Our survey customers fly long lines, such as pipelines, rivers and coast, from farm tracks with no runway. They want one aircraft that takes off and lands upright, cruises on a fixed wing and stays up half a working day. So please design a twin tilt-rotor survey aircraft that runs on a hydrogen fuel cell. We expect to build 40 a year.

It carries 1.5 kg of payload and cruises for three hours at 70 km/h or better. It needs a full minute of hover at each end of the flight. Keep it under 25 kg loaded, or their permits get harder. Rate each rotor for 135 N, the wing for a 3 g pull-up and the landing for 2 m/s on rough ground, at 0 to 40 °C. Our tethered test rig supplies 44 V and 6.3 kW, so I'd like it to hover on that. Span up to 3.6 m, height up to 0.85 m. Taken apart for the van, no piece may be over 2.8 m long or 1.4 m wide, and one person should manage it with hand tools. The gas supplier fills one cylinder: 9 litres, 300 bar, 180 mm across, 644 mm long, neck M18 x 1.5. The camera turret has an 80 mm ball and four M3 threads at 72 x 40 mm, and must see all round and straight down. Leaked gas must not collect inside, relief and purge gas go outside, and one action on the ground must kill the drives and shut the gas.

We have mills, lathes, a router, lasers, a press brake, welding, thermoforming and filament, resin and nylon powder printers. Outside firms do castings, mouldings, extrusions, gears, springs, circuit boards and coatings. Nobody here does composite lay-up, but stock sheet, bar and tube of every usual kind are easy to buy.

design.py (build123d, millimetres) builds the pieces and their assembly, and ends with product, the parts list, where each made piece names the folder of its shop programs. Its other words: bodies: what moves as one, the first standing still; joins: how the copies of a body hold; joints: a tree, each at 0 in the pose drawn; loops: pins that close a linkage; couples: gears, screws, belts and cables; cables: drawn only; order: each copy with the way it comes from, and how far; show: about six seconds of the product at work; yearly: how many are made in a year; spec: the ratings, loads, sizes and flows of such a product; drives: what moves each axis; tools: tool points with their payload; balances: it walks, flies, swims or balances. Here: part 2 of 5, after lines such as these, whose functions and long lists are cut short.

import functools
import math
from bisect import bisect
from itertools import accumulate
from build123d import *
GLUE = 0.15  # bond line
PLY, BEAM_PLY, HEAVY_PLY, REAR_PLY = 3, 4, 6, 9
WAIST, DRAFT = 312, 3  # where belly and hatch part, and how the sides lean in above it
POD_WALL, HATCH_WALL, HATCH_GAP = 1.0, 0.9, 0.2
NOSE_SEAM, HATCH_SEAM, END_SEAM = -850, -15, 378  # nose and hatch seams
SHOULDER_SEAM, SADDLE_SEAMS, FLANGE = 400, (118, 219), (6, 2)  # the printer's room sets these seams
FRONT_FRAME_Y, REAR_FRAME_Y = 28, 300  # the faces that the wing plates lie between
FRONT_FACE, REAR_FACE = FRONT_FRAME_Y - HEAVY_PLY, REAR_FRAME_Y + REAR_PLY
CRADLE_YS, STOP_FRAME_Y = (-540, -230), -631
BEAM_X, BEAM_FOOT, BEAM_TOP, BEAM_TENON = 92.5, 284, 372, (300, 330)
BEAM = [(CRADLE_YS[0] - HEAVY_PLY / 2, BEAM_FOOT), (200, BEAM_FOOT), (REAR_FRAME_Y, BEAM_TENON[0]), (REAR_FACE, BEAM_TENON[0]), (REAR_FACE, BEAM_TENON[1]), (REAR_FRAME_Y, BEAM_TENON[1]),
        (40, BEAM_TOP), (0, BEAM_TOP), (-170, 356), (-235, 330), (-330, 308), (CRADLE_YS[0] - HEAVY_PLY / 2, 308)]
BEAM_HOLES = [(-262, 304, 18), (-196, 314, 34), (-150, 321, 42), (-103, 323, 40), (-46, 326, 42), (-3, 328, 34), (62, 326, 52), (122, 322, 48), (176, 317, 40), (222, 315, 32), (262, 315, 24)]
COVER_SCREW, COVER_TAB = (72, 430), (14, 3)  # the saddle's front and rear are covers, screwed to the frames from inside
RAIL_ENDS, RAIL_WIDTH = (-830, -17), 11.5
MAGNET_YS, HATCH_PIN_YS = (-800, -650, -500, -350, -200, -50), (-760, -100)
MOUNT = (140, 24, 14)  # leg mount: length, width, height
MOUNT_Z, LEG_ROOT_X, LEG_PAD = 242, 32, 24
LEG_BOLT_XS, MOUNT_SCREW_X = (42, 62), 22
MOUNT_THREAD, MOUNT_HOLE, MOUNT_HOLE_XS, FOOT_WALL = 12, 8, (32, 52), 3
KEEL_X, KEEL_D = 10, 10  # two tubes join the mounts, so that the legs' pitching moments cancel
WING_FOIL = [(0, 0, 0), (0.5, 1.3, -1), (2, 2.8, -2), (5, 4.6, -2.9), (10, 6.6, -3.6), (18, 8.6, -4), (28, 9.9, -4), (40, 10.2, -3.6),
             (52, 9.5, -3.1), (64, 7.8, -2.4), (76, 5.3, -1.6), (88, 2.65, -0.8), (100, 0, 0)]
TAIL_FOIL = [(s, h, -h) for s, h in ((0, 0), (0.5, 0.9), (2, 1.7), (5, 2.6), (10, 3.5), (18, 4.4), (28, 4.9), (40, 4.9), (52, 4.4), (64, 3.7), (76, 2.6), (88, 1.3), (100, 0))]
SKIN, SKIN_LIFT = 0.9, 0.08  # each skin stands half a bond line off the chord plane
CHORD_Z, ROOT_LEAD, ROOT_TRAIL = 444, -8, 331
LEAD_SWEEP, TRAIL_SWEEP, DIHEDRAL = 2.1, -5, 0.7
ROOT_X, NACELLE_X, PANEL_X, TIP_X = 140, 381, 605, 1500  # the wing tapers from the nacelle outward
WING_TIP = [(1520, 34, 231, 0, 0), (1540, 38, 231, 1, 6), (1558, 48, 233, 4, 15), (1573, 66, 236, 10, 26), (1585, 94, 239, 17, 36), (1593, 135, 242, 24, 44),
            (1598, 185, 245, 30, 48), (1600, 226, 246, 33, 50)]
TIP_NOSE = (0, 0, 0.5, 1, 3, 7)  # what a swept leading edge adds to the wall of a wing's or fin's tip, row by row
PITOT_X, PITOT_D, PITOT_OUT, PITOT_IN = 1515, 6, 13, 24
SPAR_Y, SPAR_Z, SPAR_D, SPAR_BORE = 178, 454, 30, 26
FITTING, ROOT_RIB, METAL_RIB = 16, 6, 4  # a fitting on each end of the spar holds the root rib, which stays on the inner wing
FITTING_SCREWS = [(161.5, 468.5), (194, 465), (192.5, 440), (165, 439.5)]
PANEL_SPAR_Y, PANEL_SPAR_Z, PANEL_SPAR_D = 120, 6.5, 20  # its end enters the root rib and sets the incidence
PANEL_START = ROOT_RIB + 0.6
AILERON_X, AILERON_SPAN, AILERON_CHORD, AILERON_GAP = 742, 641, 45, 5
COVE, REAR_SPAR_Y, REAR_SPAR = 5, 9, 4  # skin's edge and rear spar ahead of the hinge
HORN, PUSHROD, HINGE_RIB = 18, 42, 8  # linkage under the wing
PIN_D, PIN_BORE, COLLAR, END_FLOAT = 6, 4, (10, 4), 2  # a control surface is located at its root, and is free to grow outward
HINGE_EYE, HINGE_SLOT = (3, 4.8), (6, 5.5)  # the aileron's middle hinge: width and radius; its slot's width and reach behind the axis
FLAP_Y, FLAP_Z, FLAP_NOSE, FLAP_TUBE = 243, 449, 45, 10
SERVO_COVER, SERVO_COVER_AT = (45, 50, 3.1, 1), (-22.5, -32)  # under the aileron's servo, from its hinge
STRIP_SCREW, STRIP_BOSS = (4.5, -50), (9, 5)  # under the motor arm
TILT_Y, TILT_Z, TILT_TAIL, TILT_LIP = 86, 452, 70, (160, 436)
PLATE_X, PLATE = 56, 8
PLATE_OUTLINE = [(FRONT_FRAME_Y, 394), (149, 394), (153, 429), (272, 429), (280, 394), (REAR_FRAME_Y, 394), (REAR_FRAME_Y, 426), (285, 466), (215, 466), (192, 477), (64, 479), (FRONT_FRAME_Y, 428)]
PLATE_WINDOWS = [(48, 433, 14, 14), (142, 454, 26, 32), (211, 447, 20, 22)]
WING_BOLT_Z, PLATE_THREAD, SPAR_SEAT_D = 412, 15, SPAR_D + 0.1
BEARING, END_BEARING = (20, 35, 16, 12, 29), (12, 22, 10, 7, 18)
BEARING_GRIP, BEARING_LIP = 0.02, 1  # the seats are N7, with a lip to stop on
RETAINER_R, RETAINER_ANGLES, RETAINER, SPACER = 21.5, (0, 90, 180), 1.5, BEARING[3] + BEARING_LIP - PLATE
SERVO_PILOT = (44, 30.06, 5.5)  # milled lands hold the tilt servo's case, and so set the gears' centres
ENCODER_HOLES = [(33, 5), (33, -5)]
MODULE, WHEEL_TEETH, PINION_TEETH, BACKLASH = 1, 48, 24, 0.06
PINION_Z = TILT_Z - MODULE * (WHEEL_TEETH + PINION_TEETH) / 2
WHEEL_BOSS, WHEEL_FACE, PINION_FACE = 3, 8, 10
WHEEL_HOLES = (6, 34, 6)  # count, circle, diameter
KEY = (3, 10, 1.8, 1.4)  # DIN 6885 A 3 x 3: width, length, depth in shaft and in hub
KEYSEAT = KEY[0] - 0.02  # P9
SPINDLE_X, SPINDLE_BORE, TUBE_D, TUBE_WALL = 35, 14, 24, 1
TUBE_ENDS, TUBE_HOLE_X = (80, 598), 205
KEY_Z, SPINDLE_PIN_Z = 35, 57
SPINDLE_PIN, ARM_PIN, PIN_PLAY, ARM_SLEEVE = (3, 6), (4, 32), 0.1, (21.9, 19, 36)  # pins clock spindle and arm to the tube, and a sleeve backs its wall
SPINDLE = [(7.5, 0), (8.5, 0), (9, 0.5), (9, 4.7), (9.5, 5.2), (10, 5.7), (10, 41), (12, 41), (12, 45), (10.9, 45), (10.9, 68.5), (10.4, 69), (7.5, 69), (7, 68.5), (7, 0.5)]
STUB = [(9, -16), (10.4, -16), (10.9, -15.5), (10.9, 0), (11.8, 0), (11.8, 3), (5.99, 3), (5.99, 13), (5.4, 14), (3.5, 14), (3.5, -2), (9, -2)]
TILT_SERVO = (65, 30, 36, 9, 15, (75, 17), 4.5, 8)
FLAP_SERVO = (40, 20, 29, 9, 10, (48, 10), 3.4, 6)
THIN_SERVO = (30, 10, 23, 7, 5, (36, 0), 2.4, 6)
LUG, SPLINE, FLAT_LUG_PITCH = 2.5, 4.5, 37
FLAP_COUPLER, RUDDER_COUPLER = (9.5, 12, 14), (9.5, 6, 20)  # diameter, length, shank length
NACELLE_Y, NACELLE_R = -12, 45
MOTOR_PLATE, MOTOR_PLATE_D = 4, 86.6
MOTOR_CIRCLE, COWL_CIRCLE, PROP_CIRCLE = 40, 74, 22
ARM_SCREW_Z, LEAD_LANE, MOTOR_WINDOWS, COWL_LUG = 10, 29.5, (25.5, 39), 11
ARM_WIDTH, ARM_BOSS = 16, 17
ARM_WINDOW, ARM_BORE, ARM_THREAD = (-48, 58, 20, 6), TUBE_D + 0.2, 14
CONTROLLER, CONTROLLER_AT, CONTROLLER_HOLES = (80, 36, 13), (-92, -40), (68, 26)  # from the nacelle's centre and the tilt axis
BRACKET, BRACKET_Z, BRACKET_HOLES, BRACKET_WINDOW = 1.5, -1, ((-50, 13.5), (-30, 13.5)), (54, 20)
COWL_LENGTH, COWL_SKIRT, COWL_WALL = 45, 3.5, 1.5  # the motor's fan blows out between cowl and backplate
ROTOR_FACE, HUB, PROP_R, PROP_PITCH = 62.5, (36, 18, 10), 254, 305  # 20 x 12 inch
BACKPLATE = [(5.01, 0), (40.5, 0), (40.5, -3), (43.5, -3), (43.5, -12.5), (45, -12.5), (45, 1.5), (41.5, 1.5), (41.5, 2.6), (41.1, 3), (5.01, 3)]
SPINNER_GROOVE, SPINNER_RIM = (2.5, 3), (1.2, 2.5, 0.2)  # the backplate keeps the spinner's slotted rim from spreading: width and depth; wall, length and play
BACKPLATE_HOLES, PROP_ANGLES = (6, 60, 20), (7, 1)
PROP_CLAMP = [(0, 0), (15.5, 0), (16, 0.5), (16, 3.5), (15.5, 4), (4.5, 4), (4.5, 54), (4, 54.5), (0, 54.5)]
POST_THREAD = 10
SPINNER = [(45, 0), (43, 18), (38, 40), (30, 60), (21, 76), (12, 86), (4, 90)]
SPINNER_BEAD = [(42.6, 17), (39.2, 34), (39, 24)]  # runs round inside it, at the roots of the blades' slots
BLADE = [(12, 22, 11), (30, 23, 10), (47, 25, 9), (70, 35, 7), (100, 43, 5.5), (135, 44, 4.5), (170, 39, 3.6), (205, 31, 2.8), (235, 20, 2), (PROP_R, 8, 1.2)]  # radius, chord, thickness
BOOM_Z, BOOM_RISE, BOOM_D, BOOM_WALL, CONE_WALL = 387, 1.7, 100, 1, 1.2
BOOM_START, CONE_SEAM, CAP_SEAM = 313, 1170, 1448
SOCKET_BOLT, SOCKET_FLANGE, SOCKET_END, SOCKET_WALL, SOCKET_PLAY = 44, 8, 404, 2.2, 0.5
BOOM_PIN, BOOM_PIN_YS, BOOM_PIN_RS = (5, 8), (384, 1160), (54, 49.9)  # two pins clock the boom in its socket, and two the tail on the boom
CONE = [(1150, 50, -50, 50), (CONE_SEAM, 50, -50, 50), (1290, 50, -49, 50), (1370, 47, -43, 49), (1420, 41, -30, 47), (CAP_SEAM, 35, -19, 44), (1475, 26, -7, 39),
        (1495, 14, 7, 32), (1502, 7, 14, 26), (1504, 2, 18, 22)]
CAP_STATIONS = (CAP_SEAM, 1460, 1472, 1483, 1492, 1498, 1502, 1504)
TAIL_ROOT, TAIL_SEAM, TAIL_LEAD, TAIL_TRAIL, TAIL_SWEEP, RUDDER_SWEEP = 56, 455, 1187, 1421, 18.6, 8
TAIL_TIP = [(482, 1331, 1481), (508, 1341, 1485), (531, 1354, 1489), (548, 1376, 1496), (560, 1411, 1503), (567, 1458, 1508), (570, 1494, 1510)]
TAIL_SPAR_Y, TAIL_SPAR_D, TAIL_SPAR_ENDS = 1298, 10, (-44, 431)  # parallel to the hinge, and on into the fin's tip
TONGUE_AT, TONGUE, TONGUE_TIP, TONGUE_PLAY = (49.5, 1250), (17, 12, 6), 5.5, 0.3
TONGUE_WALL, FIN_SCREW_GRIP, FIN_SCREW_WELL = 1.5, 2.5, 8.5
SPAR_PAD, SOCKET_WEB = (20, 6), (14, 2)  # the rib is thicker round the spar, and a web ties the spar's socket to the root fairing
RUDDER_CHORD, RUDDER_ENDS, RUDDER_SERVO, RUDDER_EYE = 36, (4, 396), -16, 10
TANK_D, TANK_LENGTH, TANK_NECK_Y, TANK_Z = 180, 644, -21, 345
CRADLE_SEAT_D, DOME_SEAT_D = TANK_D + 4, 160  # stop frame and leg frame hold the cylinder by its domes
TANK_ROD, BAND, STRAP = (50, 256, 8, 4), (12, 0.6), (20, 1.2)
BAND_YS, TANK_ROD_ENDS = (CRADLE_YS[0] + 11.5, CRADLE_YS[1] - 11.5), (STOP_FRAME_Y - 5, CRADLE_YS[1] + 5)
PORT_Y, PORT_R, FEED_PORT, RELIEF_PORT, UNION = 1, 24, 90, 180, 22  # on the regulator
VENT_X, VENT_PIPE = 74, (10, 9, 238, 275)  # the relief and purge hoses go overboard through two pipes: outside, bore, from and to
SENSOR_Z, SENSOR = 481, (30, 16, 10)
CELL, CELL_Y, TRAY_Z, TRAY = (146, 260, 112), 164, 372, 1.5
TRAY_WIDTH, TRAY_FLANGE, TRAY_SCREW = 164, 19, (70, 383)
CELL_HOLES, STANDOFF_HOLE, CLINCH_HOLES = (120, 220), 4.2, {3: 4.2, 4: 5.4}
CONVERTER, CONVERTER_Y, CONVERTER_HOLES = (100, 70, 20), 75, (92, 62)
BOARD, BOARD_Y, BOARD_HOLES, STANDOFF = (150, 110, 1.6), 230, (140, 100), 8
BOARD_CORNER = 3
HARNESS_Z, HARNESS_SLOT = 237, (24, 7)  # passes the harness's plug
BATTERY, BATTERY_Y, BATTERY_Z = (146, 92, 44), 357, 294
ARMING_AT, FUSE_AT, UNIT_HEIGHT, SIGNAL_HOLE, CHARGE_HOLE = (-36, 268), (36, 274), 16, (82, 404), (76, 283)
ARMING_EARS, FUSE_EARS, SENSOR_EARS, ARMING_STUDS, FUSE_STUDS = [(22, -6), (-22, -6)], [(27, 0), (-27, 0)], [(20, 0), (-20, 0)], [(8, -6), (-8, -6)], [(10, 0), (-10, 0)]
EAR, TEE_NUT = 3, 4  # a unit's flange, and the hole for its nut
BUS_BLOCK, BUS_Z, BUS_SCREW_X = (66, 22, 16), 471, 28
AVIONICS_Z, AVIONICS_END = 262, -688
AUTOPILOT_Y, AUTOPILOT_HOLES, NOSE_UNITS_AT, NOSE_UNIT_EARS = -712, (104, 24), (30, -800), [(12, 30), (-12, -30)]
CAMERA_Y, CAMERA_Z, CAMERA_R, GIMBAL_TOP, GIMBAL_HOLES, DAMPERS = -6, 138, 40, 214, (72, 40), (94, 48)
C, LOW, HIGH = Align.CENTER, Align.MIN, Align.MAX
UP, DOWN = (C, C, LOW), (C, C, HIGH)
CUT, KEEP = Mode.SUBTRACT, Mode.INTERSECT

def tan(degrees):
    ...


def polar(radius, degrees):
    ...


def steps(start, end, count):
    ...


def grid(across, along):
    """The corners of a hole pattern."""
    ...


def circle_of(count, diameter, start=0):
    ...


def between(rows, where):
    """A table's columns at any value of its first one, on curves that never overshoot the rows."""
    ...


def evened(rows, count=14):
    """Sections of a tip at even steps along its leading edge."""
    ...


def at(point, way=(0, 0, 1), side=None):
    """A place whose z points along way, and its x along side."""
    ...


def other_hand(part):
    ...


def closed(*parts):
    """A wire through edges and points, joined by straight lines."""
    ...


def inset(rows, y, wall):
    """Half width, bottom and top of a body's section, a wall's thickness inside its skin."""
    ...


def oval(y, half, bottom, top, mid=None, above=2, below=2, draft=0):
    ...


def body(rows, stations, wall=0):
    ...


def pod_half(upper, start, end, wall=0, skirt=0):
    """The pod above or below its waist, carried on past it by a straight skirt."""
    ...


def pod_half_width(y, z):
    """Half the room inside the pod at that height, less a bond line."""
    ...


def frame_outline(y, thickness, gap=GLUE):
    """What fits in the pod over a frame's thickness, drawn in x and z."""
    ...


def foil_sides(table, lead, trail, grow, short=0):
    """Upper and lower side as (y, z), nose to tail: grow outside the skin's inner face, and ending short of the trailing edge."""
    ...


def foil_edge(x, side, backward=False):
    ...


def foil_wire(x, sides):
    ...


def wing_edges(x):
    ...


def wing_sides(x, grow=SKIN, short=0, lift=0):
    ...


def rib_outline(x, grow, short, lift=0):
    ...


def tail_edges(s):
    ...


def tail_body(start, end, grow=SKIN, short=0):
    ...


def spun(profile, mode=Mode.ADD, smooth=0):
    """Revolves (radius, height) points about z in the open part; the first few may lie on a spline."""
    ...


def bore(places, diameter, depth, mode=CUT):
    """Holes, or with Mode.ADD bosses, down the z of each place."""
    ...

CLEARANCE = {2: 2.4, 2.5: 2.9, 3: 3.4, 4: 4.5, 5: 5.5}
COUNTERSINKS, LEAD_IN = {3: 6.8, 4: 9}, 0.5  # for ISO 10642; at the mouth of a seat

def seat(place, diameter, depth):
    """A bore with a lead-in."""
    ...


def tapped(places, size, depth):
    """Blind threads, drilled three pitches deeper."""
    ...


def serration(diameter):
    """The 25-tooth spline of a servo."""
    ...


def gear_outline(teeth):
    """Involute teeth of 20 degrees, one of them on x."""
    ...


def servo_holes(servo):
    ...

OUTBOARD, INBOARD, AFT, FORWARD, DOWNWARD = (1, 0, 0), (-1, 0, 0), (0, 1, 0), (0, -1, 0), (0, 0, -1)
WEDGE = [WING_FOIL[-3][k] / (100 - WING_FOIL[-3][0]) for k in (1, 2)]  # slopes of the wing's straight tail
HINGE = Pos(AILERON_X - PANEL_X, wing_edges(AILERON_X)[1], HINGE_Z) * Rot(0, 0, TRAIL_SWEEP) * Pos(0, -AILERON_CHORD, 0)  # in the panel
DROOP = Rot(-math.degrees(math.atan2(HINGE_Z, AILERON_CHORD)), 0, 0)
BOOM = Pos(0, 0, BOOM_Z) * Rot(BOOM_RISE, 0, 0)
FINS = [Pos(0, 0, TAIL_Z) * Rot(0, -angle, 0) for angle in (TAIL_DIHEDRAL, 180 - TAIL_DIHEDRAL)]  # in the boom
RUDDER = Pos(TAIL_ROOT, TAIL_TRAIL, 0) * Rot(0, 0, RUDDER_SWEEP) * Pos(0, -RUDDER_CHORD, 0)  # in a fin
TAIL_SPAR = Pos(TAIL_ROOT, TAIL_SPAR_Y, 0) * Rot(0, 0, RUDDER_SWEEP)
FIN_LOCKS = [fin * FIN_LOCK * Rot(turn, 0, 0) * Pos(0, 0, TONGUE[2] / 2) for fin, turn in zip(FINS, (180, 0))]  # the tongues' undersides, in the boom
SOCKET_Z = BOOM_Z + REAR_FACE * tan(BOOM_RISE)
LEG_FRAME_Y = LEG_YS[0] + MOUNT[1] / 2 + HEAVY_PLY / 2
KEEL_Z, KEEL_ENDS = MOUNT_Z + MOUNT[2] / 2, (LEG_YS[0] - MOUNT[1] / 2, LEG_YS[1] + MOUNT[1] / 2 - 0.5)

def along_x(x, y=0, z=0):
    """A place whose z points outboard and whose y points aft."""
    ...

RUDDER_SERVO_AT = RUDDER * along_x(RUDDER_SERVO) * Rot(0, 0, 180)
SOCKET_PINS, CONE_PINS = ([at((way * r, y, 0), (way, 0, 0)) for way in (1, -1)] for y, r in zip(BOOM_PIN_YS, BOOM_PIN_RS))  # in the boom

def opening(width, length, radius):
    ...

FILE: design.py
# ======== Outer wing, in the panel's frame

SKIN_ENDS = (PANEL_START, TIP_X - PANEL_X - GLUE)


def skin_cutouts(upper):
    """The aileron's bay, and underneath the slot for its servo's arm and the servo's opening, as x, y, width, length, corner radius from the hinge."""
    (x, y), (width, length, radius, _) = SERVO_COVER_AT, SERVO_COVER
    front, slot = y - length / 2, 7
    return [(AILERON_SPAN / 2, 40 - COVE, AILERON_SPAN, 80, radius)] + [(slot / 2, (front + 10) / 2, slot, 10 - front, radius), (x + slot / 2, y, width + slot, length, radius)] * (not upper)


def make_servo_cover():
    with BuildPart() as piece:
        with BuildSketch() as outline:
            Rectangle(SERVO_COVER[0] - 2 * GLUE, SERVO_COVER[1] - 2 * GLUE)
            fillet(outline.vertices().group_by(Axis.X)[0], SERVO_COVER[2] - GLUE)
        extrude(amount=SERVO_COVER[3])
    return piece.part


@functools.cache
def wing_skin(upper):
    sections = []
    for x in SKIN_ENDS:
        outside, inside = (wing_sides(PANEL_X + x, grow)[not upper] for grow in (SKIN, 0))
        sections.append(closed(foil_edge(x, outside), (x, outside[-1][0], 0), foil_edge(x, inside, True)))
    with BuildPart() as piece:
        add(Solid.make_loft(sections, True))
        with BuildSketch(Plane(HINGE)):
            for x, y, *size in skin_cutouts(upper):
                with Locations((x, y)):
                    opening(*size)
        extrude(amount=30, both=True, mode=CUT)
    return piece.part


def make_upper_skin_left():
    return wing_skin(True)


def make_upper_skin_right():
    return other_hand(wing_skin(True))


def make_lower_skin_left():
    return wing_skin(False)


def make_lower_skin_right():
    return other_hand(wing_skin(False))


PITOT_AT = at((PITOT_X - PANEL_X, wing_edges(PITOT_X)[0], 0), FORWARD)


@functools.cache
def make_wing_tip_left():
    rows, root = [(TIP_X, *wing_edges(TIP_X), 0, 0), *WING_TIP], TIP_X - PANEL_X

    def tip_body(rows, grow, short):
        return Solid.make_loft([foil_wire(0, foil_sides(WING_FOIL, lead, trail, grow, short)).moved(Pos(x - PANEL_X, 0, rise) * Rot(0, -roll, 0)) for x, lead, trail, rise, roll in evened(rows)])

    with BuildPart() as piece:
        add(tip_body(rows, SKIN, 0))
        add(tip_body([(x, lead + back, *rest) for (x, lead, *rest), back in zip([(TIP_X + 2, *wing_edges(TIP_X), 0.25, 0), *rows[1:]], TIP_NOSE)], -0.2, 14), mode=CUT)
        extrude(Face(foil_wire(root + 1, wing_sides(TIP_X, -0.05, 30))), 8, dir=INBOARD)
        bore([PITOT_AT * Pos(0, 0, -4)], PITOT_D + 3, 20, Mode.ADD)
        bore([PITOT_AT * Pos(0, 0, 2)], PITOT_D + 0.2, 30)
        bore([along_x(root + 4, PANEL_SPAR_Y, PANEL_SPAR_Z)], PANEL_SPAR_D + 2 * GLUE, 15)
        for y, z, d in ((54, 4, 14), (75, 5, 19), (96, 6, 16), (146, 6, 17), (166, 5, 13), (183, 4, 9)):
            bore([along_x(root + 4, y, z)], d, 15)
    return piece.part


def make_wing_tip_right():
    return other_hand(make_wing_tip_left())


def surface_outline(chord, radius):
    """A control surface's section about its hinge: a round nose and a straight tail."""
    with BuildSketch() as section:
        tangent = polar(radius, 90 - math.degrees(math.asin((radius - 0.8) / chord)))
        with BuildLine():
            ThreePointArc(tangent, (-radius, 0), (tangent[0], -tangent[1]))
            Polyline((tangent[0], -tangent[1]), (chord, -0.8), (chord, 0.8), tangent)
        make_face()
    return section.sketch


def surface_section(chord, radius):
    """The hollow profile, with a channel for the hinge rod."""
    taper, start = (radius - 0.8) / chord, PIN_D / 2 + 1.2
    with BuildSketch() as section:
        add(surface_outline(chord, radius))
        Circle(PIN_D / 2 + 0.1, mode=CUT)
        if radius > PIN_D:
            outer, inner = radius - 1, PIN_D / 2 + 1
            add(Face(closed(*(Edge.make_three_point_arc(polar(r, way * 65), (-r, 0), polar(r, -way * 65)) for r, way in ((outer, 1), (inner, -1))))), mode=CUT)
        end = chord - 1 / taper
        Polygon((start, 0.3 - taper * (chord - start)), (end, -0.7), (end, 0.7), (start, taper * (chord - start) - 0.3), align=None, mode=CUT)
    return section.sketch


AILERON_NOSE = (AILERON_CHORD - SKIN) * (WEDGE[0] - WEDGE[1]) / 2 + SKIN
AILERON_LENGTH = AILERON_SPAN - 2 * (AILERON_GAP + 1)
RUDDER_NOSE = RUDDER_CHORD * TAIL_FOIL[-3][1] / (100 - TAIL_FOIL[-3][0]) + SKIN
RUDDER_LENGTH = RUDDER_ENDS[1] - RUDDER_ENDS[0]


def control_surface(chord, radius, length):
    with BuildPart() as piece:
        with BuildSketch(Plane.YZ):
            add(surface_section(chord, radius))
        extrude(amount=length / 2, both=True)
    return piece.part


def make_aileron():
    with BuildPart() as piece:
        add(control_surface(AILERON_CHORD, AILERON_NOSE, AILERON_LENGTH))
        with Locations((0, HINGE_SLOT[1])):
            Box(HINGE_SLOT[0], 20, 20, align=(C, HIGH, C), mode=CUT)
    return piece.part


def make_ruddervator():
    return control_surface(RUDDER_CHORD, RUDDER_NOSE, RUDDER_LENGTH)


def aileron_end(play):
    """Closes the profile; its boss stands so far from the hinge eye."""
    with BuildPart() as piece:
        with BuildSketch(Plane.YZ):
            add(surface_outline(AILERON_CHORD, AILERON_NOSE))
        extrude(amount=1)
        bore([along_x(AILERON_GAP + 1 - play)], 11, AILERON_GAP + 0.5 - play, Mode.ADD)
        bore([along_x(AILERON_GAP + 1)], PIN_D + 0.2, 10)
    return piece.part


def make_aileron_cap():
    return aileron_end(END_FLOAT)


def make_aileron_horn_left():
    """The inner cap, with the horn."""
    with BuildPart() as piece:
        add(aileron_end(0.2).moved(Pos(AILERON_GAP + 1, 0, 0) * DROOP * Rot(0, 180, 0)))
        with BuildSketch(Plane.YZ.offset(1)):
            SlotCenterPoint((0, -HORN / 2 - 2), (0, -HORN), 7)
        extrude(amount=4)
        bore([along_x(AILERON_GAP + 2)], PIN_D + 0.2, 10)
        bore([along_x(AILERON_GAP, 0, -HORN)], 3, 10)
    return piece.part


def make_aileron_horn_right():
    return other_hand(make_aileron_horn_left())


# ======== Tail

def fin_root_bosses(fin, lock):
    """Inside a root fairing: the web of the spar's socket, the tongue's pocket and its screw's well."""
    margin = TONGUE_PLAY + TONGUE_WALL
    with BuildPart() as bosses:
        with Locations(fin * TAIL_SPAR):
            Box(*SOCKET_WEB, 40, align=(HIGH, C, C))
        with Locations(lock * Pos(-TONGUE_TIP - margin, 0, -TONGUE[2] / 2)):
            Box(*[size + 2 * margin for size in TONGUE], align=(LOW, C, C))
        with Locations(lock):
            Cylinder(FIN_SCREW_WELL / 2 + TONGUE_WALL, 15, align=UP)
        add(tail_body(14, TAIL_ROOT - 1, SKIN + 2.4).moved(fin), mode=KEEP)
    return bosses.part


@functools.cache
def make_tail_cone():
    """Carries both fins' root fairings, spar sockets, tongue pockets and servo seats."""
    length, width, _, _, shaft, _, _, _ = THIN_SERVO
    with BuildPart() as piece:
        add(body(CONE, steps(CONE_SEAM, CAP_SEAM, 10)))
        for fin in FINS:
            add(tail_body(12, TAIL_ROOT, SKIN + 3).moved(fin))
        add(body(CONE, steps(CONE_SEAM + 2, CAP_SEAM + 1, 10), CONE_WALL), mode=CUT)
        for fin in FINS:
            add(tail_body(14, TAIL_ROOT - 2, SKIN + 1.8, 84).moved(fin), mode=CUT)
        bore([at((0, CONE_SEAM + 1, 0), AFT)], BOOM_D - 2 * BOOM_WALL - 0.3, 21, Mode.ADD)
        bore([at((0, CONE_SEAM + 3, 0), AFT)], BOOM_D - 2 * BOOM_WALL - 3, 25)
        bore([pin * Pos(0, 0, -2) for pin in CONE_PINS], 2 * BOOM_PIN[0], BOOM_PIN[1], Mode.ADD)
        bore(CONE_PINS, BOOM_PIN[0] + PIN_PLAY, BOOM_PIN[1])
        for fin, lock in zip(FINS, FIN_LOCKS):
            bore([fin * TAIL_SPAR * along_x(-1)], TAIL_SPAR_D + 4, 58.5, Mode.ADD)
            add(fin_root_bosses(fin, lock))
            with Locations(fin * RUDDER_SERVO_AT * Pos(0, length / 2 - shaft, -LUG)):
                Box(width + 3, length + 13, 9, align=DOWN)
        for fin in FINS:
            bore([fin * TAIL_SPAR * along_x(5)], TAIL_SPAR_D + 0.2, 5.5 - TAIL_SPAR_ENDS[0])
            with Locations(fin * TAIL_SPAR * along_x(0)):
                Cone(TAIL_SPAR_D / 2 - LEAD_IN, TAIL_SPAR_D / 2 + 5 * LEAD_IN, 6 * LEAD_IN, mode=CUT)
            with Locations(fin * RUDDER_SERVO_AT * Pos(0, length / 2 - shaft, -LUG)):
                Box(width + 0.4, length + 0.4, 46, mode=CUT)
                Box(width + 0.4, length + 12, 25, align=UP, mode=CUT)
            bore([fin * RUDDER_SERVO_AT * Pos(*hole, -LUG) for hole in servo_holes(THIN_SERVO)], 1.7, 8)
        with Locations(*[lock * Pos(-TONGUE_TIP - TONGUE_PLAY, 0, 0) for lock in FIN_LOCKS]):
            Box(TONGUE[0], TONGUE[1] + 2 * TONGUE_PLAY, TONGUE[2] + TONGUE_PLAY, align=(LOW, C, HIGH), mode=CUT)
        bore([lock * Pos(0, 0, FIN_SCREW_GRIP) for lock in FIN_LOCKS], CLEARANCE[4], FIN_SCREW_GRIP)
        bore([lock * Pos(0, 0, FIN_SCREW_GRIP + 15) for lock in FIN_LOCKS], FIN_SCREW_WELL, 15)
    return piece.part


def make_rudder_bearing():
    """Bridges the servo on its two screws, bears the ruddervator's root and keeps the coupler on the spline."""
    length, width, _, above, shaft, _, hole, _ = THIN_SERVO
    aft, front, under, top = -shaft - 0.2, length - shaft + 0.2, above + RUDDER_COUPLER[1] + 0.7, RUDDER_ENDS[0] - RUDDER_SERVO - 0.3
    foot, eye = 5.6, RUDDER_COUPLER[0] / 2 + 0.3
    with BuildPart() as piece:
        with BuildSketch(Plane.YZ):
            Polygon((aft - foot, 0), (aft, 0), (aft, under), (eye, under), (eye, above + 0.2), (front, above + 0.2), (front, 0), (front + foot, 0), (front + foot, above + 2),
                    (eye + 1, above + 2), (eye + 1, top), (aft, top), (aft - foot, under), align=None)
        extrude(amount=width / 2, both=True)
        with Locations(*[(x, y, LUG) for x, y in servo_holes(THIN_SERVO)]):
            Box(2 * hole, foot + 0.2, top, align=UP, mode=CUT)
        bore([(x, y, LUG) for x, y in servo_holes(THIN_SERVO)], hole, LUG)
        bore([(0, 0, top)], PIN_D + 0.25, top - under)
    return piece.part


def make_tail_cap():
    with BuildPart() as piece:
        add(body(CONE, CAP_STATIONS))
        add(body(CONE, [CAP_SEAM + 2, *CAP_STATIONS[1:-2]], CONE_WALL), mode=CUT)
        extrude(Face(oval(CAP_SEAM + 1, *inset(CONE, CAP_SEAM, CONE_WALL + 0.4))), 7, dir=FORWARD)
        extrude(Face(oval(CAP_SEAM + 3, *inset(CONE, CAP_SEAM, 2 * CONE_WALL + 0.6))), 10, dir=FORWARD, mode=CUT)
    return piece.part


FIN_SHORT = RUDDER_CHORD + RUDDER_NOSE + 2.5
FIN_ENDS = (TAIL_ROOT + GLUE, TAIL_SEAM - GLUE)


def fin_side(s, upper, grow):
    """One side of a fin, and the foot of the web that closes it ahead of the ruddervator."""
    side = foil_sides(TAIL_FOIL, *tail_edges(s), grow, FIN_SHORT + SKIN - grow)[not upper]
    return side, Vector(s, side[-1][0] + abs(side[-1][1]) * tan(DRAFT), 0)


def fin_skin(upper):
    sections = []
    for s in FIN_ENDS:
        (outside, heel), (inside, inner_heel) = (fin_side(s, upper, grow) for grow in (SKIN, 0))
        sections.append(closed(foil_edge(s, outside), heel, inner_heel, foil_edge(s, inside, True)))
    with BuildPart() as piece:
        add(Solid.make_loft(sections, True))
    return piece.part


def make_fin_skin_a():
    return fin_skin(True)


def make_fin_skin_b():
    return fin_skin(False)


def make_fin_tip():
    rows = [(TAIL_SEAM, *tail_edges(TAIL_SEAM)), *TAIL_TIP]
    eye, socket = RUDDER * along_x(RUDDER_ENDS[1] + END_FLOAT), TAIL_SPAR * along_x(TAIL_SPAR_ENDS[1])
    with BuildPart() as piece:
        add(Solid.make_loft([foil_wire(s, foil_sides(TAIL_FOIL, lead, trail, SKIN)) for s, lead, trail in rows]))
        add(Solid.make_loft([foil_wire(s, foil_sides(TAIL_FOIL, lead + back, trail, -0.1, 12)) for (s, lead, trail), back in zip([(TAIL_SEAM + 2, *rows[0][1:]), *rows[1:]], TIP_NOSE)]),
            mode=CUT)
        with BuildSketch(Plane.YZ.offset(TAIL_SEAM + 1)):
            add(Plane.YZ.to_local_coords(Face(foil_wire(0, foil_sides(TAIL_FOIL, *rows[0][1:], -0.1, FIN_SHORT + 3)))))
            with Locations((rows[0][1] + 58, 0)):
                Rectangle(100, 40, align=(LOW, C), mode=KEEP)
        extrude(amount=9, dir=(-1, -tan(RUDDER_SWEEP), 0))
        bore([along_x(TAIL_SEAM + 4, rows[0][1] + y) for y in (70, 84)], 7, 16)
        bore([eye * Pos(0, 0, RUDDER_EYE)], PIN_D + 2.4, RUDDER_EYE, Mode.ADD)
        bore([eye * Pos(0, 0, RUDDER_EYE + END_FLOAT)], PIN_D + 0.3, 16)
        bore([socket * Pos(0, 0, 2)], TAIL_SPAR_D + 2.4, 29, Mode.ADD)
        bore([socket * Pos(0, 0, 0.5)], TAIL_SPAR_D + 0.2, 32)
    return piece.part


# ======== Nacelle, in its own frame

def make_cowl():
    inner = NACELLE_R - COWL_WALL
    with BuildPart() as piece:
        spun([(NACELLE_R, -COWL_SKIRT), (NACELLE_R, COWL_LENGTH), (inner, COWL_LENGTH), (inner, -COWL_SKIRT)])
        with BuildSketch(Plane.XY.offset(MOTOR_PLATE)):
            with PolarLocations(inner + 0.5, 3, 90):
                Rectangle(COWL_LUG, COWL_LUG, align=(HIGH, C))
        extrude(amount=2)
        bore([(x, y, MOTOR_PLATE + 3) for x, y in circle_of(3, COWL_CIRCLE, 90)], CLEARANCE[3], 4)
    return piece.part


SPINNER_Z = ROTOR_FACE + BACKPLATE[6][1]
GROOVE_RS, GROOVE_FLOOR = (BACKPLATE[7][0], BACKPLATE[7][0] + SPINNER_GROOVE[0]), BACKPLATE[7][1] - SPINNER_GROOVE[1]
CLAMP_Z = ROTOR_FACE + BACKPLATE[-1][1] + HUB[1]
POST_Z = CLAMP_Z + PROP_CLAMP[-1][1]


def make_spinner():
    post, top = POST_Z - SPINNER_Z, SPINNER[-1][1]
    wall, length, play = SPINNER_RIM
    rim, root = GROOVE_RS[1] - play, GROOVE_RS[1] + play
    with BuildPart() as piece:
        spun([*SPINNER, (0, top), (0, 0)], smooth=len(SPINNER))
        room = [(r - 1 - z / 200, z) for r, z in SPINNER[:5]]
        spun([*room, (0, room[-1][1]), (0, 0)], CUT, len(room))
        spun([(rim - wall, -length), (rim - LEAD_IN, -length), (rim, LEAD_IN - length), (rim, 0), (root, 0), (root, length + wall), (rim - wall, length)])
        spun(SPINNER_BEAD)
        bore([(0, 0, post + 4)], 14, 8, Mode.ADD)
        bore([(0, 0, post)], 2 * PROP_CLAMP[-3][0] + 0.2, 5)
        bore([(0, 0, top)], CLEARANCE[4], 30)
        bore([(0, 0, top + 1)], 7.5, top + 1 - post - 5)
        with BuildSketch(Plane.XZ):
            SlotCenterPoint((0, 0), (0, 11), 25)
        extrude(amount=60, both=True, mode=CUT)
    return piece.part


@functools.cache
def make_propeller_left():
    """A bought carbon propeller."""
    with BuildPart() as piece:
        Cylinder(HUB[0] / 2, HUB[1])
        sections = []
        for r, chord, thick in BLADE:
            twist = min(math.degrees(math.atan2(PROP_PITCH, 2 * math.pi * r)), 34)
            sections.append(oval(0, chord / 2, -thick * 0.4, thick * 0.6, 0).moved(Pos(0, r, 0) * Rot(0, twist, 0)))
        blade = Solid.make_loft(sections)
        add([blade, blade.moved(Rot(0, 0, 180))])
        Cylinder(HUB[2] / 2 + 0.02, HUB[1], mode=CUT)
        bore([(x, y, HUB[1]) for x, y in circle_of(4, PROP_CIRCLE, 45)], CLEARANCE[4], 2 * HUB[1])
    return piece.part


def make_propeller_right():
    # Of the other hand, so that the two torques cancel
    return other_hand(make_propeller_left())


# ======== Camera: a bought two-axis turret, about the ball's centre

def make_gimbal_base():
    top = GIMBAL_TOP - CAMERA_Z
    with BuildPart() as piece:
        for level in (top - 27, top - 10):
            with BuildSketch(Plane.XY.offset(level)):
                RectangleRounded(DAMPERS[0] + 16, DAMPERS[1] + 16, 8)
            extrude(amount=2.5)
        bore([(0, 0, top - 3)], 40, 24, Mode.ADD)
        with Locations(*[(x, y, top - 17.2) for x, y in grid(*DAMPERS)]):
            Sphere(9.5)
        bore([(x, y, top) for x, y in grid(*GIMBAL_HOLES)], 10, 9, Mode.ADD)
        bore([(x, y, top) for x, y in grid(*GIMBAL_HOLES)], 3, 9)
        bore([(0, 0, top - 19)], 16.1, 9)
    return piece.part


def make_gimbal_yoke():
    top = GIMBAL_TOP - CAMERA_Z - 27.1
    with BuildPart() as piece:
        with BuildSketch(Plane.YZ):
            Circle(21)
            Polygon((-21, 0), (21, 0), (25, top), (-25, top), align=None)
        extrude(amount=CAMERA_R + 3, both=True)
        Sphere(CAMERA_R + 15, mode=KEEP)
        with BuildSketch(Plane.XZ):
            with Locations((0, CAMERA_R + 1)):
                RectangleRounded(66.4, 100, 14, align=(C, HIGH))
        extrude(amount=40, both=True, mode=CUT)
        bore([(0, 0, top)], 46, 6, Mode.ADD)
        bore([(0, 0, top + 8)], 16, 9, Mode.ADD)
        bore([along_x(38.2)], 12.1, 76.4)
    return piece.part


def make_camera_ball():
    with BuildPart() as piece:
        Sphere(CAMERA_R)
        Box(66, 100, 100, mode=KEEP)
        bore([along_x(38)], 12, 76, Mode.ADD)
        bore([at((0, -CAMERA_R + 1, 0), FORWARD)], 36, 10, Mode.ADD)
        bore([at((0, -CAMERA_R - 1, 0), FORWARD)], 30, 5)
    return piece.part


# ======== Frames in the pod. Each lies about the middle of its thickness

def plate(sketch, plane, thickness):
    with BuildPart() as piece:
        with BuildSketch(plane):
            add(sketch)
        extrude(amount=thickness / 2, both=True)
    return piece.part


def holes(points, diameter):
    with Locations(*points):
        Circle(diameter / 2, mode=CUT)


def windows(*rectangles, radius=8):
    for x, y, width, height in rectangles:
        with Locations((x, y)):
            RectangleRounded(width, height, radius, mode=CUT)


def both_sides(*points):
    return [(way * x, y) for x, y in points for way in (1, -1)]


MOUNT_SCREWS = both_sides((MOUNT_SCREW_X, MOUNT_Z + MOUNT[2] / 2 + 1))
FRAME_BOLTS = both_sides((PLATE_X + PLATE / 2, WING_BOLT_Z))
SOCKET_BOLTS = [(x, SOCKET_Z + z) for x, z in grid(2 * SOCKET_BOLT, 2 * SOCKET_BOLT)]
UNIT_SCREWS = [(at_x + x, at_z - y) for (at_x, at_z), ears in ((ARMING_AT, ARMING_EARS), (FUSE_AT, FUSE_EARS)) for x, y in ears]

SENSOR_SCREWS, COVER_SCREWS = [(x, SENSOR_Z) for x, _ in SENSOR_EARS], both_sides(COVER_SCREW)
MOUNT_HOLES = both_sides(*[(x, KEEL_Z) for x in MOUNT_HOLE_XS])
BUS_SCREWS, KEELS = both_sides((BUS_SCREW_X, BUS_Z)), both_sides((KEEL_X, KEEL_Z))
REAR_FRAME_HOLES = {CLEARANCE[3]: BUS_SCREWS, TEE_NUT: UNIT_SCREWS + COVER_SCREWS, CLEARANCE[4]: both_sides(TRAY_SCREW) + MOUNT_SCREWS, CLEARANCE[5]: FRAME_BOLTS, 6: [CHARGE_HOLE]}


def beam_slots(foot, top, width=BEAM_PLY + 0.3):
    with Locations(*both_sides((BEAM_X + BEAM_PLY + 0.15 - width / 2, (foot + top) / 2))):
        Rectangle(width, top - foot + 0.2, mode=CUT)


def make_side_beam():
    with BuildSketch() as outline:
        Polygon(*BEAM, align=None)
        for y, z, diameter in BEAM_HOLES:
            holes([(y, z)], diameter)
    return plate(outline.sketch, Plane.YZ, BEAM_PLY)


def make_nose_frame():
    with BuildSketch() as outline:
        add(frame_outline(NOSE_SEAM + PLY / 2, PLY))
        windows((0, 294, 100, 48), radius=20)
    return plate(outline.sketch, Plane.XZ, PLY)


def cradle(y, seat_d):
    with BuildSketch() as outline:
        add(frame_outline(y, HEAVY_PLY))
        with Locations((0, WAIST - PLY - GLUE)):
            Rectangle(300, 300, align=(C, LOW), mode=CUT)
        holes([(0, TANK_Z)], seat_d)
        with Locations((0, HARNESS_Z)):
            SlotOverall(*HARNESS_SLOT, mode=CUT)
        if y > BEAM[0][0]:
            beam_slots(BEAM_FOOT, BEAM_TOP)
        if y < TANK_ROD_ENDS[1]:
            holes(both_sides(TANK_ROD[:2]), TANK_ROD[2] + 0.2)
        else:
            holes(MOUNT_SCREWS, CLEARANCE[4])
            holes(KEELS, KEEL_D + 0.2)
    return plate(outline.sketch, Plane.XZ, HEAVY_PLY)


def make_stop_frame():
    return cradle(STOP_FRAME_Y, DOME_SEAT_D)


def make_front_cradle():
    return cradle(CRADLE_YS[0], CRADLE_SEAT_D)


def make_rear_cradle():
    return cradle(CRADLE_YS[1], CRADLE_SEAT_D)


def make_leg_frame():
    return cradle(LEG_FRAME_Y, DOME_SEAT_D)


def front_frame_blank():
    with BuildSketch() as outline:
        add(frame_outline(FRONT_FRAME_Y - HEAVY_PLY / 2, HEAVY_PLY))
        with Locations((0, SHOULDER_SEAM - 1)):
            Rectangle(300, 300, align=(C, LOW), mode=CUT)
        add(frame_outline(FRONT_FRAME_Y - HEAVY_PLY / 2, HEAVY_PLY, 1.2))  # the cover slides over it
        beam_slots(BEAM_FOOT, BEAM_TOP)
        windows((0, 314, 160, 104), radius=36)
        holes(KEELS, KEEL_D + 0.2)
        windows((0, 428, 88, 76), radius=20)
        holes(FRAME_BOLTS, CLEARANCE[5])
        holes(both_sides(TRAY_SCREW), CLEARANCE[4])
    return outline.sketch


def make_front_frame():
    with BuildPart() as piece:
        add(plate(front_frame_blank(), Plane.XZ, HEAVY_PLY))
        bore([at((x, -HEAVY_PLY / 2, z), FORWARD) for x, z in SENSOR_SCREWS + COVER_SCREWS], TEE_NUT, HEAVY_PLY)
    return piece.part


def rear_frame_blank():
    with BuildSketch() as outline:
        add(frame_outline(REAR_FRAME_Y + REAR_PLY / 2, REAR_PLY))
        windows((0, 314, 150, 36), (0, BUS_Z, 40, 18), (74, 358, 28, 26), (-74, 358, 28, 26), radius=8)
        holes([(0, SOCKET_Z)], 84)
        holes(both_sides(SIGNAL_HOLE), 8)
        beam_slots(*BEAM_TENON, 6.5)  # the laser's narrowest slot in this board; the glue fills it
    return outline.sketch


def make_rear_frame():
    with BuildPart() as piece:
        add(plate(rear_frame_blank(), Plane.XZ, REAR_PLY))
        with Locations(*[at((x, -REAR_PLY / 2, z), FORWARD) for x, z in SOCKET_BOLTS]):
            CounterSinkHole(CLEARANCE[4] / 2, COUNTERSINKS[4] / 2, counter_sink_angle=90)
        for diameter, points in REAR_FRAME_HOLES.items():
            bore([at((x, -REAR_PLY / 2, z), FORWARD) for x, z in points], diameter, REAR_PLY)
    return piece.part


def rail_x(y):
    return round(min(pod_half_width(y, WAIST + way * PLY) for way in (1, -1)) + GLUE / 2 - RAIL_WIDTH / 2, 2)


def make_rail():
    """Lines the rims of belly and hatch, and holds their magnets."""
    stations = steps(*RAIL_ENDS, 24)
    with BuildSketch() as outline:
        add(Face(closed(*(Edge.make_spline([(rail_x(y) + way * RAIL_WIDTH / 2, y) for y in stations[::way]]) for way in (1, -1)))))
        holes([(rail_x(y), y) for y in MAGNET_YS], 6.1)
        holes([(rail_x(y), y) for y in HATCH_PIN_YS], 3.2)
    return plate(outline.sketch, Plane.XY, PLY)


def shelf(start, end, z, gap=GLUE):
    """A floor that meets the belly on both sides."""
    sides = [Edge.make_spline([(way * (pod_half_width(y, z - PLY) + GLUE - gap), y) for y in steps(start, end, 6)[::way]]) for way in (1, -1)]
    return Face(closed(*sides))


NOSE_UNIT_HOLES = [(x + dx, y + dy) for x, y in both_sides(NOSE_UNITS_AT) for dx, dy in NOSE_UNIT_EARS]
AUTOPILOT_SCREWS = [(x, AUTOPILOT_Y + y) for x, y in grid(*AUTOPILOT_HOLES)]
BATTERY_HOLE = (87, 325)


def make_avionics_shelf():
    with BuildSketch() as outline:
        add(shelf(NOSE_SEAM + PLY, AVIONICS_END, AVIONICS_Z))
        holes([*NOSE_UNIT_HOLES, *AUTOPILOT_SCREWS], TEE_NUT)
        windows((0, AUTOPILOT_Y, 76, 30), (0, -750, 120, 20), *[(x, y, 36, 36) for x, y in both_sides(NOSE_UNITS_AT)])
    return plate(outline.sketch, Plane.XY, PLY)


def make_battery_shelf():
    with BuildSketch() as outline:
        add(shelf(REAR_FACE, END_SEAM - 9.5, BATTERY_Z, gap=0.04))
        windows(*[(x + math.copysign(9, x), y, 32, 20) for x, y in both_sides(BATTERY_HOLE)], radius=6)
        windows(*[(x, y, 4, STRAP[0] + 3) for x, y in both_sides((BATTERY[0] / 2 + 2, BATTERY_Y - 6))], radius=1.5)
        windows((0, 325, 100, 18))
    return plate(outline.sketch, Plane.XY, PLY)


def make_leg_mount():
    with BuildPart() as piece:
        Box(*MOUNT, align=UP)
        bore([at((x, MOUNT[1] / 2, z - MOUNT_Z), AFT) for x, z in KEELS], KEEL_D + 0.1, MOUNT[1])
        bore([at((x, MOUNT[1] / 2, z - MOUNT_Z), AFT) for x, z in MOUNT_HOLES], MOUNT_HOLE, MOUNT[1])
        bore([(x, 0, MOUNT[2]) for x, _ in both_sides(*[(x, 0) for x in LEG_BOLT_XS])], 5, MOUNT[2])
        tapped([at((x, MOUNT[1] / 2, z - MOUNT_Z), AFT) for x, z in MOUNT_SCREWS], 4, MOUNT_THREAD)
    return piece.part


def belly_room(start, end, wall):
    return pod_half(False, start, end, wall, 5)


def make_camera_seat():
    """Bonded in the belly; its posts reach out to the turret's dampers, and its arms hold the vent pipes."""
    start, end = CAMERA_Y - 27, CAMERA_Y + 27
    posts = [(x, CAMERA_Y + y, GIMBAL_TOP + 27) for x, y in grid(*GIMBAL_HOLES)]
    pipes = [(way * VENT_X, PORT_Y, VENT_PIPE[3] - 10) for way in (1, -1)]
    with BuildSketch(Plane.XY.offset(GIMBAL_TOP)) as plan:
        with Locations((0, CAMERA_Y)):
            Rectangle(GIMBAL_HOLES[0] + 22, 80)
        with Locations((0, PORT_Y)):
            Rectangle(2 * VENT_X, VENT_PIPE[0] + 2)
    with BuildPart() as piece:
        extrude(plan.sketch, 60)
        add(belly_room(start - 1, end + 1, POD_WALL + 3), mode=CUT)
        bore(pipes, VENT_PIPE[0] + 5, 30, Mode.ADD)
        add(belly_room(start, end, POD_WALL + GLUE), mode=KEEP)
        bore(pipes, VENT_PIPE[0] + 0.2, 30)
        bore(posts, 9.6, 27, Mode.ADD)
        bore(posts, CLEARANCE[3], 27)
        bore([(0, CAMERA_Y, GIMBAL_TOP + 30)], 11, 30)
    return piece.part


def make_exhaust_duct():
    """Leads the stack's air to the slots in the belly."""
    top = (0, CELL_Y, TRAY_Z - CELL[2] - 0.5)
    with BuildPart() as piece:
        bore([top], 108, 40, Mode.ADD)
        add(belly_room(CELL_Y - 60, CELL_Y + 60, POD_WALL + GLUE), mode=KEEP)
        bore([top], 102, 40)
        bore([at((x, KEEL_ENDS[1], z), AFT) for x, z in KEELS], KEEL_D + 0.6, KEEL_ENDS[1])
    return piece.part


TRAY_LENGTH = REAR_FRAME_Y - FRONT_FRAME_Y
TRAY_STANDOFFS = [(x, middle + y) for middle, pattern in ((CONVERTER_Y, CONVERTER_HOLES), (BOARD_Y, BOARD_HOLES)) for x, y in grid(*pattern)]
CELL_SCREWS = [(x, CELL_Y + y) for x, y in grid(*CELL_HOLES)]
TRAY_WINDOWS = [(0, CONVERTER_Y + 2, 76, 70), (0, 145, 128, 44), (0, BOARD_Y - 2, 104, 104)]


def make_cell_tray():
    """The stack hangs under it; converter and power board stand on it."""
    with BuildPart() as piece:
        with BuildSketch(Plane.YZ):
            for inside in (0, TRAY):
                with Locations((CELL_Y, inside)):
                    RectangleRounded(TRAY_LENGTH - 2 * inside, 80, 2 * TRAY - inside, align=(C, LOW), mode=CUT if inside else Mode.ADD)
            with Locations((CELL_Y, TRAY_FLANGE)):
                Rectangle(400, 100, align=(C, LOW), mode=CUT)
        extrude(amount=TRAY_WIDTH / 2, both=True)
        with BuildSketch():
            for x, y, *size in TRAY_WINDOWS:
                with Locations((x, y)):
                    RectangleRounded(*size, 8)
        extrude(amount=TRAY, mode=CUT)
        bore([(x, y, TRAY) for x, y in TRAY_STANDOFFS], STANDOFF_HOLE, TRAY)
        bore([(x, y, TRAY) for x, y in CELL_SCREWS], CLEARANCE[4], TRAY)
        bore([at((x, REAR_FRAME_Y + 1, z - TRAY_Z), AFT) for x, z in both_sides(TRAY_SCREW)], CLINCH_HOLES[4], TRAY_LENGTH + 2)
    return piece.part


def make_power_board():
    with BuildPart() as piece:
        with BuildSketch():
            RectangleRounded(*BOARD[:2], BOARD_CORNER)
            holes(grid(*BOARD_HOLES), 3.2)
        extrude(amount=BOARD[2])
    return piece.part


def make_boom_socket():
    """A closed sleeve on the rear frame, in which the boom is bonded and pinned."""
    face, mouth, pins = REAR_FACE, BOOM * at((0, SOCKET_END, 0), AFT), [BOOM * pin for pin in SOCKET_PINS]
    with BuildPart() as piece:
        with BuildSketch(Plane.XZ.offset(-face)):
            with Locations((0, SOCKET_Z)):
                RectangleRounded(2 * SOCKET_BOLT + 12, 2 * SOCKET_BOLT + 12, 6)
        extrude(amount=-SOCKET_FLANGE)
        bore([mouth], BOOM_D + SOCKET_PLAY + 2 * SOCKET_WALL, SOCKET_END - face - 2, Mode.ADD)
        bore(pins, 3 * BOOM_PIN[0], BOOM_PIN[1], Mode.ADD)
        seat(mouth, BOOM_D + SOCKET_PLAY, SOCKET_END - BOOM_START)
        bore([mouth], BOOM_D - 6, 110)
        bore(pins, BOOM_PIN[0] + PIN_PLAY, BOOM_PIN[1])
        bore([at((x, face, z), FORWARD) for x, z in SOCKET_BOLTS], CLEARANCE[4], SOCKET_FLANGE)
    return piece.part


# ======== Tilt joint

def servo_window(servo, y, z):
    return y + servo[0] / 2 - servo[4], z, servo[0] + 1, servo[1] + 1


SERVO_MIDDLE = servo_window(TILT_SERVO, TILT_Y, PINION_Z)[:2]
TILT_SERVO_HOLES = [(TILT_Y + y, PINION_Z + z) for z, y in servo_holes(TILT_SERVO)]
FLAP_SERVO_HOLES = [(FLAP_Y + y, FLAP_Z + z) for z, y in servo_holes(FLAP_SERVO)]
RETAINER_HOLES = [polar(RETAINER_R, angle) for angle in RETAINER_ANGLES]
SMALL_PLATE_HOLES = [*FLAP_SERVO_HOLES, *[(TILT_Y + y, TILT_Z + z) for y, z in RETAINER_HOLES + ENCODER_HOLES]]
PLATE_BOLTS = [((PLATE / 2, FRONT_FRAME_Y, WING_BOLT_Z), FORWARD), ((PLATE / 2, REAR_FRAME_Y, WING_BOLT_Z), AFT)]


def wing_plate_blank():
    with BuildSketch() as outline:
        Polygon(*PLATE_OUTLINE, align=None)
        fillet(outline.vertices(), 4)
        windows(*PLATE_WINDOWS, radius=6)
        windows(servo_window(TILT_SERVO, TILT_Y, PINION_Z), servo_window(FLAP_SERVO, FLAP_Y, FLAP_Z), radius=1.5)
        with Locations(*[(SERVO_MIDDLE[0], PINION_Z + way * TILT_SERVO[1] / 2) for way in (1, -1)]):
            Rectangle(SERVO_PILOT[0] - 14, 1.2)
    return outline.sketch


def bearing_seat(bearing, thickness):
    """In the inner face of the open part."""
    mouth = at((0, TILT_Y, TILT_Z), INBOARD)
    bore([mouth], bearing_lip(bearing), thickness)
    seat(mouth, bearing[1] - BEARING_GRIP, thickness - BEARING_LIP)


def bearing_lip(bearing):
    return bearing[1] - 3


@functools.cache
def make_wing_plate_left():
    """Holds the spar, the inner tilt bearing and two servos, and bolts between the frames."""
    with BuildPart() as piece:
        with BuildSketch(Plane.YZ):
            add(wing_plate_blank())
            windows((*SERVO_MIDDLE, *SERVO_PILOT[:2]), radius=SERVO_PILOT[2])
            holes(TILT_SERVO_HOLES, 4)
            holes(SMALL_PLATE_HOLES, 3)
        extrude(amount=PLATE)
        bearing_seat(BEARING, PLATE)
        seat(at((0, SPAR_Y, SPAR_Z), INBOARD), SPAR_SEAT_D, PLATE)
        tapped([at(*bolt) for bolt in PLATE_BOLTS], 5, PLATE_THREAD)
    return piece.part


def make_wing_plate_right():
    return other_hand(make_wing_plate_left())


def make_bearing_retainer():
    with BuildSketch() as outline:
        Circle(20)
        for angle in RETAINER_ANGLES:
            SlotCenterPoint(polar(RETAINER_R - 4, angle), polar(RETAINER_R, angle), 8)
        holes([(0, 0)], bearing_lip(BEARING) - 1)
        holes(RETAINER_HOLES, CLEARANCE[3])
    return plate(outline.sketch, Plane.YZ, RETAINER)


def make_tilt_spindle():
    with BuildPart() as piece:
        spun(SPINDLE)
        with BuildSketch(Plane.YZ.offset(BEARING[0] / 2 - KEY[2])):
            with Locations((0, KEY_Z)):
                SlotOverall(KEY[1], KEYSEAT, rotation=90)
        extrude(amount=5, mode=CUT)
        bore([along_x(TUBE_D / 2, 0, SPINDLE_PIN_Z)], SPINDLE_PIN[0] + PIN_PLAY, TUBE_D / 2)
    return piece.part


def make_tilt_stub():
    with BuildPart() as piece:
        spun(STUB)
    return piece.part


def torque_tube():
    """With the way out for the motor's leads, and the pins' holes; the arm's lies on the neutral axis of the thrust."""
    with BuildPart() as piece:
        with BuildSketch():
            Circle(TUBE_D / 2)
            Circle(TUBE_D / 2 - TUBE_WALL, mode=CUT)
        extrude(amount=TUBE_ENDS[1] - TUBE_ENDS[0])
        bore([at((0, -TUBE_D, TUBE_HOLE_X - TUBE_ENDS[0]), FORWARD)], SPINDLE_BORE, TUBE_D)
        bore([at((0, TUBE_D, SPINDLE_X + SPINDLE_PIN_Z - TUBE_ENDS[0]), AFT)], SPINDLE_PIN[0] + PIN_PLAY, TUBE_D)
        bore([along_x(TUBE_D, 0, NACELLE_X - TUBE_ENDS[0])], ARM_PIN[0] + PIN_PLAY, 2 * TUBE_D)
    return piece.part


WHEEL_BORE = BEARING[0] / 2 + 0.01
WHEEL = [(WHEEL_BORE, 0), (11.8, 0), (11.8, WHEEL_BOSS), (MODULE * (WHEEL_TEETH / 2 + 1), WHEEL_BOSS), (MODULE * (WHEEL_TEETH / 2 + 1), WHEEL_BOSS + WHEEL_FACE),
         (WHEEL_BORE + 0.5, WHEEL_BOSS + WHEEL_FACE), (WHEEL_BORE, WHEEL_BOSS + WHEEL_FACE - 0.5)]


def make_tilt_wheel():
    with BuildPart() as piece:
        spun(WHEEL)
        with BuildSketch():
            add(gear_outline(WHEEL_TEETH))
            holes(circle_of(*WHEEL_HOLES[:2], 30), WHEEL_HOLES[2])
            Rectangle(BEARING[0] / 2 + KEY[3], KEY[0] + 0.02, align=(LOW, C), mode=CUT)
        extrude(amount=WHEEL_BOSS + WHEEL_FACE, mode=KEEP)
    return piece.part


def make_tilt_pinion():
    with BuildPart() as piece:
        with BuildSketch():
            add(gear_outline(PINION_TEETH))
            Polygon(*serration(TILT_SERVO[7]), align=None, mode=CUT)
        extrude(amount=PINION_FACE)
    return piece.part


ARM_FRONT = NACELLE_Y - TILT_Y


def motor_arm_outline():
    """Seen along the torque tube, about its axis."""
    with BuildSketch() as outline:
        with BuildLine():
            Polyline((0, ARM_BOSS), (ARM_FRONT, ARM_BOSS), (ARM_FRONT, -ARM_BOSS), (0, -ARM_BOSS))
            ThreePointArc((0, -ARM_BOSS), (ARM_BOSS, 0), (0, ARM_BOSS))
        make_face()
    return outline.sketch


def make_motor_arm():
    """Bonded and pinned on the torque tube; it carries the motor plate."""
    with BuildPart() as piece:
        with BuildSketch(Plane.YZ):
            add(motor_arm_outline())
            windows((ARM_WINDOW[0], 0, *ARM_WINDOW[1:3]), radius=ARM_WINDOW[3])
            holes(BRACKET_HOLES, 3)
        extrude(amount=ARM_WIDTH / 2, both=True)
        seat(along_x(ARM_WIDTH / 2), ARM_BORE, ARM_WIDTH)
        tapped([at((0, ARM_FRONT, way * ARM_SCREW_Z), FORWARD) for way in (1, -1)], 4, ARM_THREAD)
        bore([at((x, y, -ARM_BOSS), DOWNWARD) for x, y in both_sides(STRIP_SCREW)], 3, ARM_BOSS)
        bore([(0, 0, ARM_BOSS)], ARM_PIN[0] + PIN_PLAY, 2 * ARM_BOSS)
    return piece.part


ARM_SCREWS = [(0, way * ARM_SCREW_Z) for way in (1, -1)]


def motor_plate_blank():
    """Three spokes carry the cowl; the motor's air and leads pass between them."""
    with BuildSketch() as ways:
        Circle(MOTOR_WINDOWS[1])
        Circle(MOTOR_WINDOWS[0], mode=CUT)
        with PolarLocations(COWL_CIRCLE / 2, 3, 90):
            Rectangle(30, COWL_LUG, mode=CUT)
        fillet(ways.vertices().filter_by(lambda v: abs(v.Y) > 1e-6), 3)
    with BuildSketch() as outline:
        Circle(MOTOR_PLATE_D / 2)
        holes(circle_of(4, MOTOR_CIRCLE, 45), CLEARANCE[4])
        add(ways.sketch, mode=CUT)
    return outline.sketch


def make_motor_plate():
    with BuildPart() as piece:
        with BuildSketch():
            add(motor_plate_blank())
            holes(circle_of(3, COWL_CIRCLE, 90), 3)
        extrude(amount=MOTOR_PLATE)
        with Locations(*[(x, y, MOTOR_PLATE) for x, y in ARM_SCREWS]):
            CounterSinkHole(CLEARANCE[4] / 2, COUNTERSINKS[4] / 2, counter_sink_angle=90)
    return piece.part


BRACKET_REACH, BRACKET_TOP, BRACKET_WIDTH = CONTROLLER_AT[0] - CONTROLLER[0] / 2, 17.5, 38
CONTROLLER_SCREWS = [(CONTROLLER_AT[0] + x, y) for x, y in grid(*CONTROLLER_HOLES)]


def make_controller_bracket():
    """An angle on the motor arm's inner side; the controller is screwed under it."""
    with BuildPart() as piece:
        with BuildSketch(Plane.XZ):
            for inside in (0, BRACKET):
                with Locations((-ARM_WIDTH / 2 - inside, BRACKET_Z - BRACKET + inside)):
                    RectangleRounded(300, 100, 2 * BRACKET - inside, align=(HIGH, LOW), mode=CUT if inside else Mode.ADD)
            with Locations((BRACKET_REACH, BRACKET_TOP)):
                Rectangle(200, 100, align=(LOW, HIGH), mode=KEEP)
        extrude(amount=BRACKET_WIDTH / 2, both=True)
        bore([(x, y, BRACKET_Z) for x, y in CONTROLLER_SCREWS], CLINCH_HOLES[3], BRACKET)
        with BuildSketch(Plane.XY.offset(BRACKET_Z)):
            with Locations((CONTROLLER_AT[0], 0)):
                RectangleRounded(*BRACKET_WINDOW, 8)
        extrude(amount=-BRACKET, mode=CUT)
        bore([along_x(0, y - CONTROLLER_AT[1], z) for y, z in BRACKET_HOLES], CLEARANCE[3], 20)
    return piece.part


def make_backplate():
    with BuildPart() as piece:
        spun(BACKPLATE)
        with BuildSketch(Plane.XY.offset(GROOVE_FLOOR)):
            Circle(GROOVE_RS[1])
            Circle(GROOVE_RS[0], mode=CUT)
        extrude(amount=SPINNER_GROOVE[1], mode=CUT)
        bore([(x, y, 4) for x, y in circle_of(4, PROP_CIRCLE, 45)], CLEARANCE[4], 5)
        bore([(x, y, 4) for x, y in circle_of(*BACKPLATE_HOLES[:2])], BACKPLATE_HOLES[2], 5)
    return piece.part


def make_propeller_clamp():
    with BuildPart() as piece:
        spun(PROP_CLAMP)
        bore([(x, y, 4) for x, y in circle_of(4, PROP_CIRCLE, 45)], CLEARANCE[4], 4)
        tapped([(0, 0, PROP_CLAMP[-1][1])], 4, POST_THREAD)
    return piece.part


# ======== Inside the outer wing

ROOT_RIB_BORES = [((SPAR_Y, SPAR_Z), SPAR_BORE + 0.1), ((PANEL_SPAR_Y, CHORD_Z + PANEL_SPAR_Z), PANEL_SPAR_D + 0.2), ((FLAP_Y, FLAP_Z), FLAP_TUBE + 2)]


def wing_depth(x, y):
    """Heights of the lower and upper skin's inner faces."""
    return [between(side, y)[0] for side in wing_sides(x, 0)[::-1]]


def rib_windows(x, rim, *spans, lift=0):
    """From and to in y; a rim stays under each skin."""
    for span in spans:
        window = Face(closed(*[(y, lift + wing_depth(x, y)[k] + way * rim) for k, way in ((0, 1), (1, -1)) for y in span[::way]]))
        add(window.fillet_2d(2.5, window.vertices()), mode=CUT)


def root_rib_blank():
    with BuildSketch() as outline:
        add(rib_outline(PANEL_X + ROOT_RIB / 2, SKIN, 0, CHORD_Z))
        rib_windows(PANEL_X, 3.5, (11, 37), (41.5, 70), (135, 154), (202, 232), (254, 267), lift=CHORD_Z)
    return outline.sketch


@functools.cache
def make_root_rib_left():
    """Ends the inner wing: it holds the outer tilt bearing and the flap's bush, and takes the outer wing's joiner and spar."""
    with BuildPart() as piece:
        with BuildSketch(Plane.YZ):
            add(root_rib_blank())
        extrude(amount=ROOT_RIB)
        for point, diameter in ROOT_RIB_BORES:
            seat(at((0, *point), INBOARD), diameter, ROOT_RIB)
        bearing_seat(END_BEARING, ROOT_RIB)
        with Locations(*[at((ROOT_RIB, *point), OUTBOARD) for point in FITTING_SCREWS]):
            CounterSinkHole(CLEARANCE[3] / 2, COUNTERSINKS[3] / 2, counter_sink_angle=90)
    return piece.part


def make_root_rib_right():
    return other_hand(make_root_rib_left())


def web_y(row, x):
    return row[1] + (row[3] - row[1]) * (x - row[0]) / (row[2] - row[0])


def joiner_at(x):
    return SPAR_Y, SPAR_Z - CHORD_Z - (x - PANEL_X) * tan(DIHEDRAL)


PANEL_RIB_X = PANEL_X + PANEL_START + METAL_RIB / 2
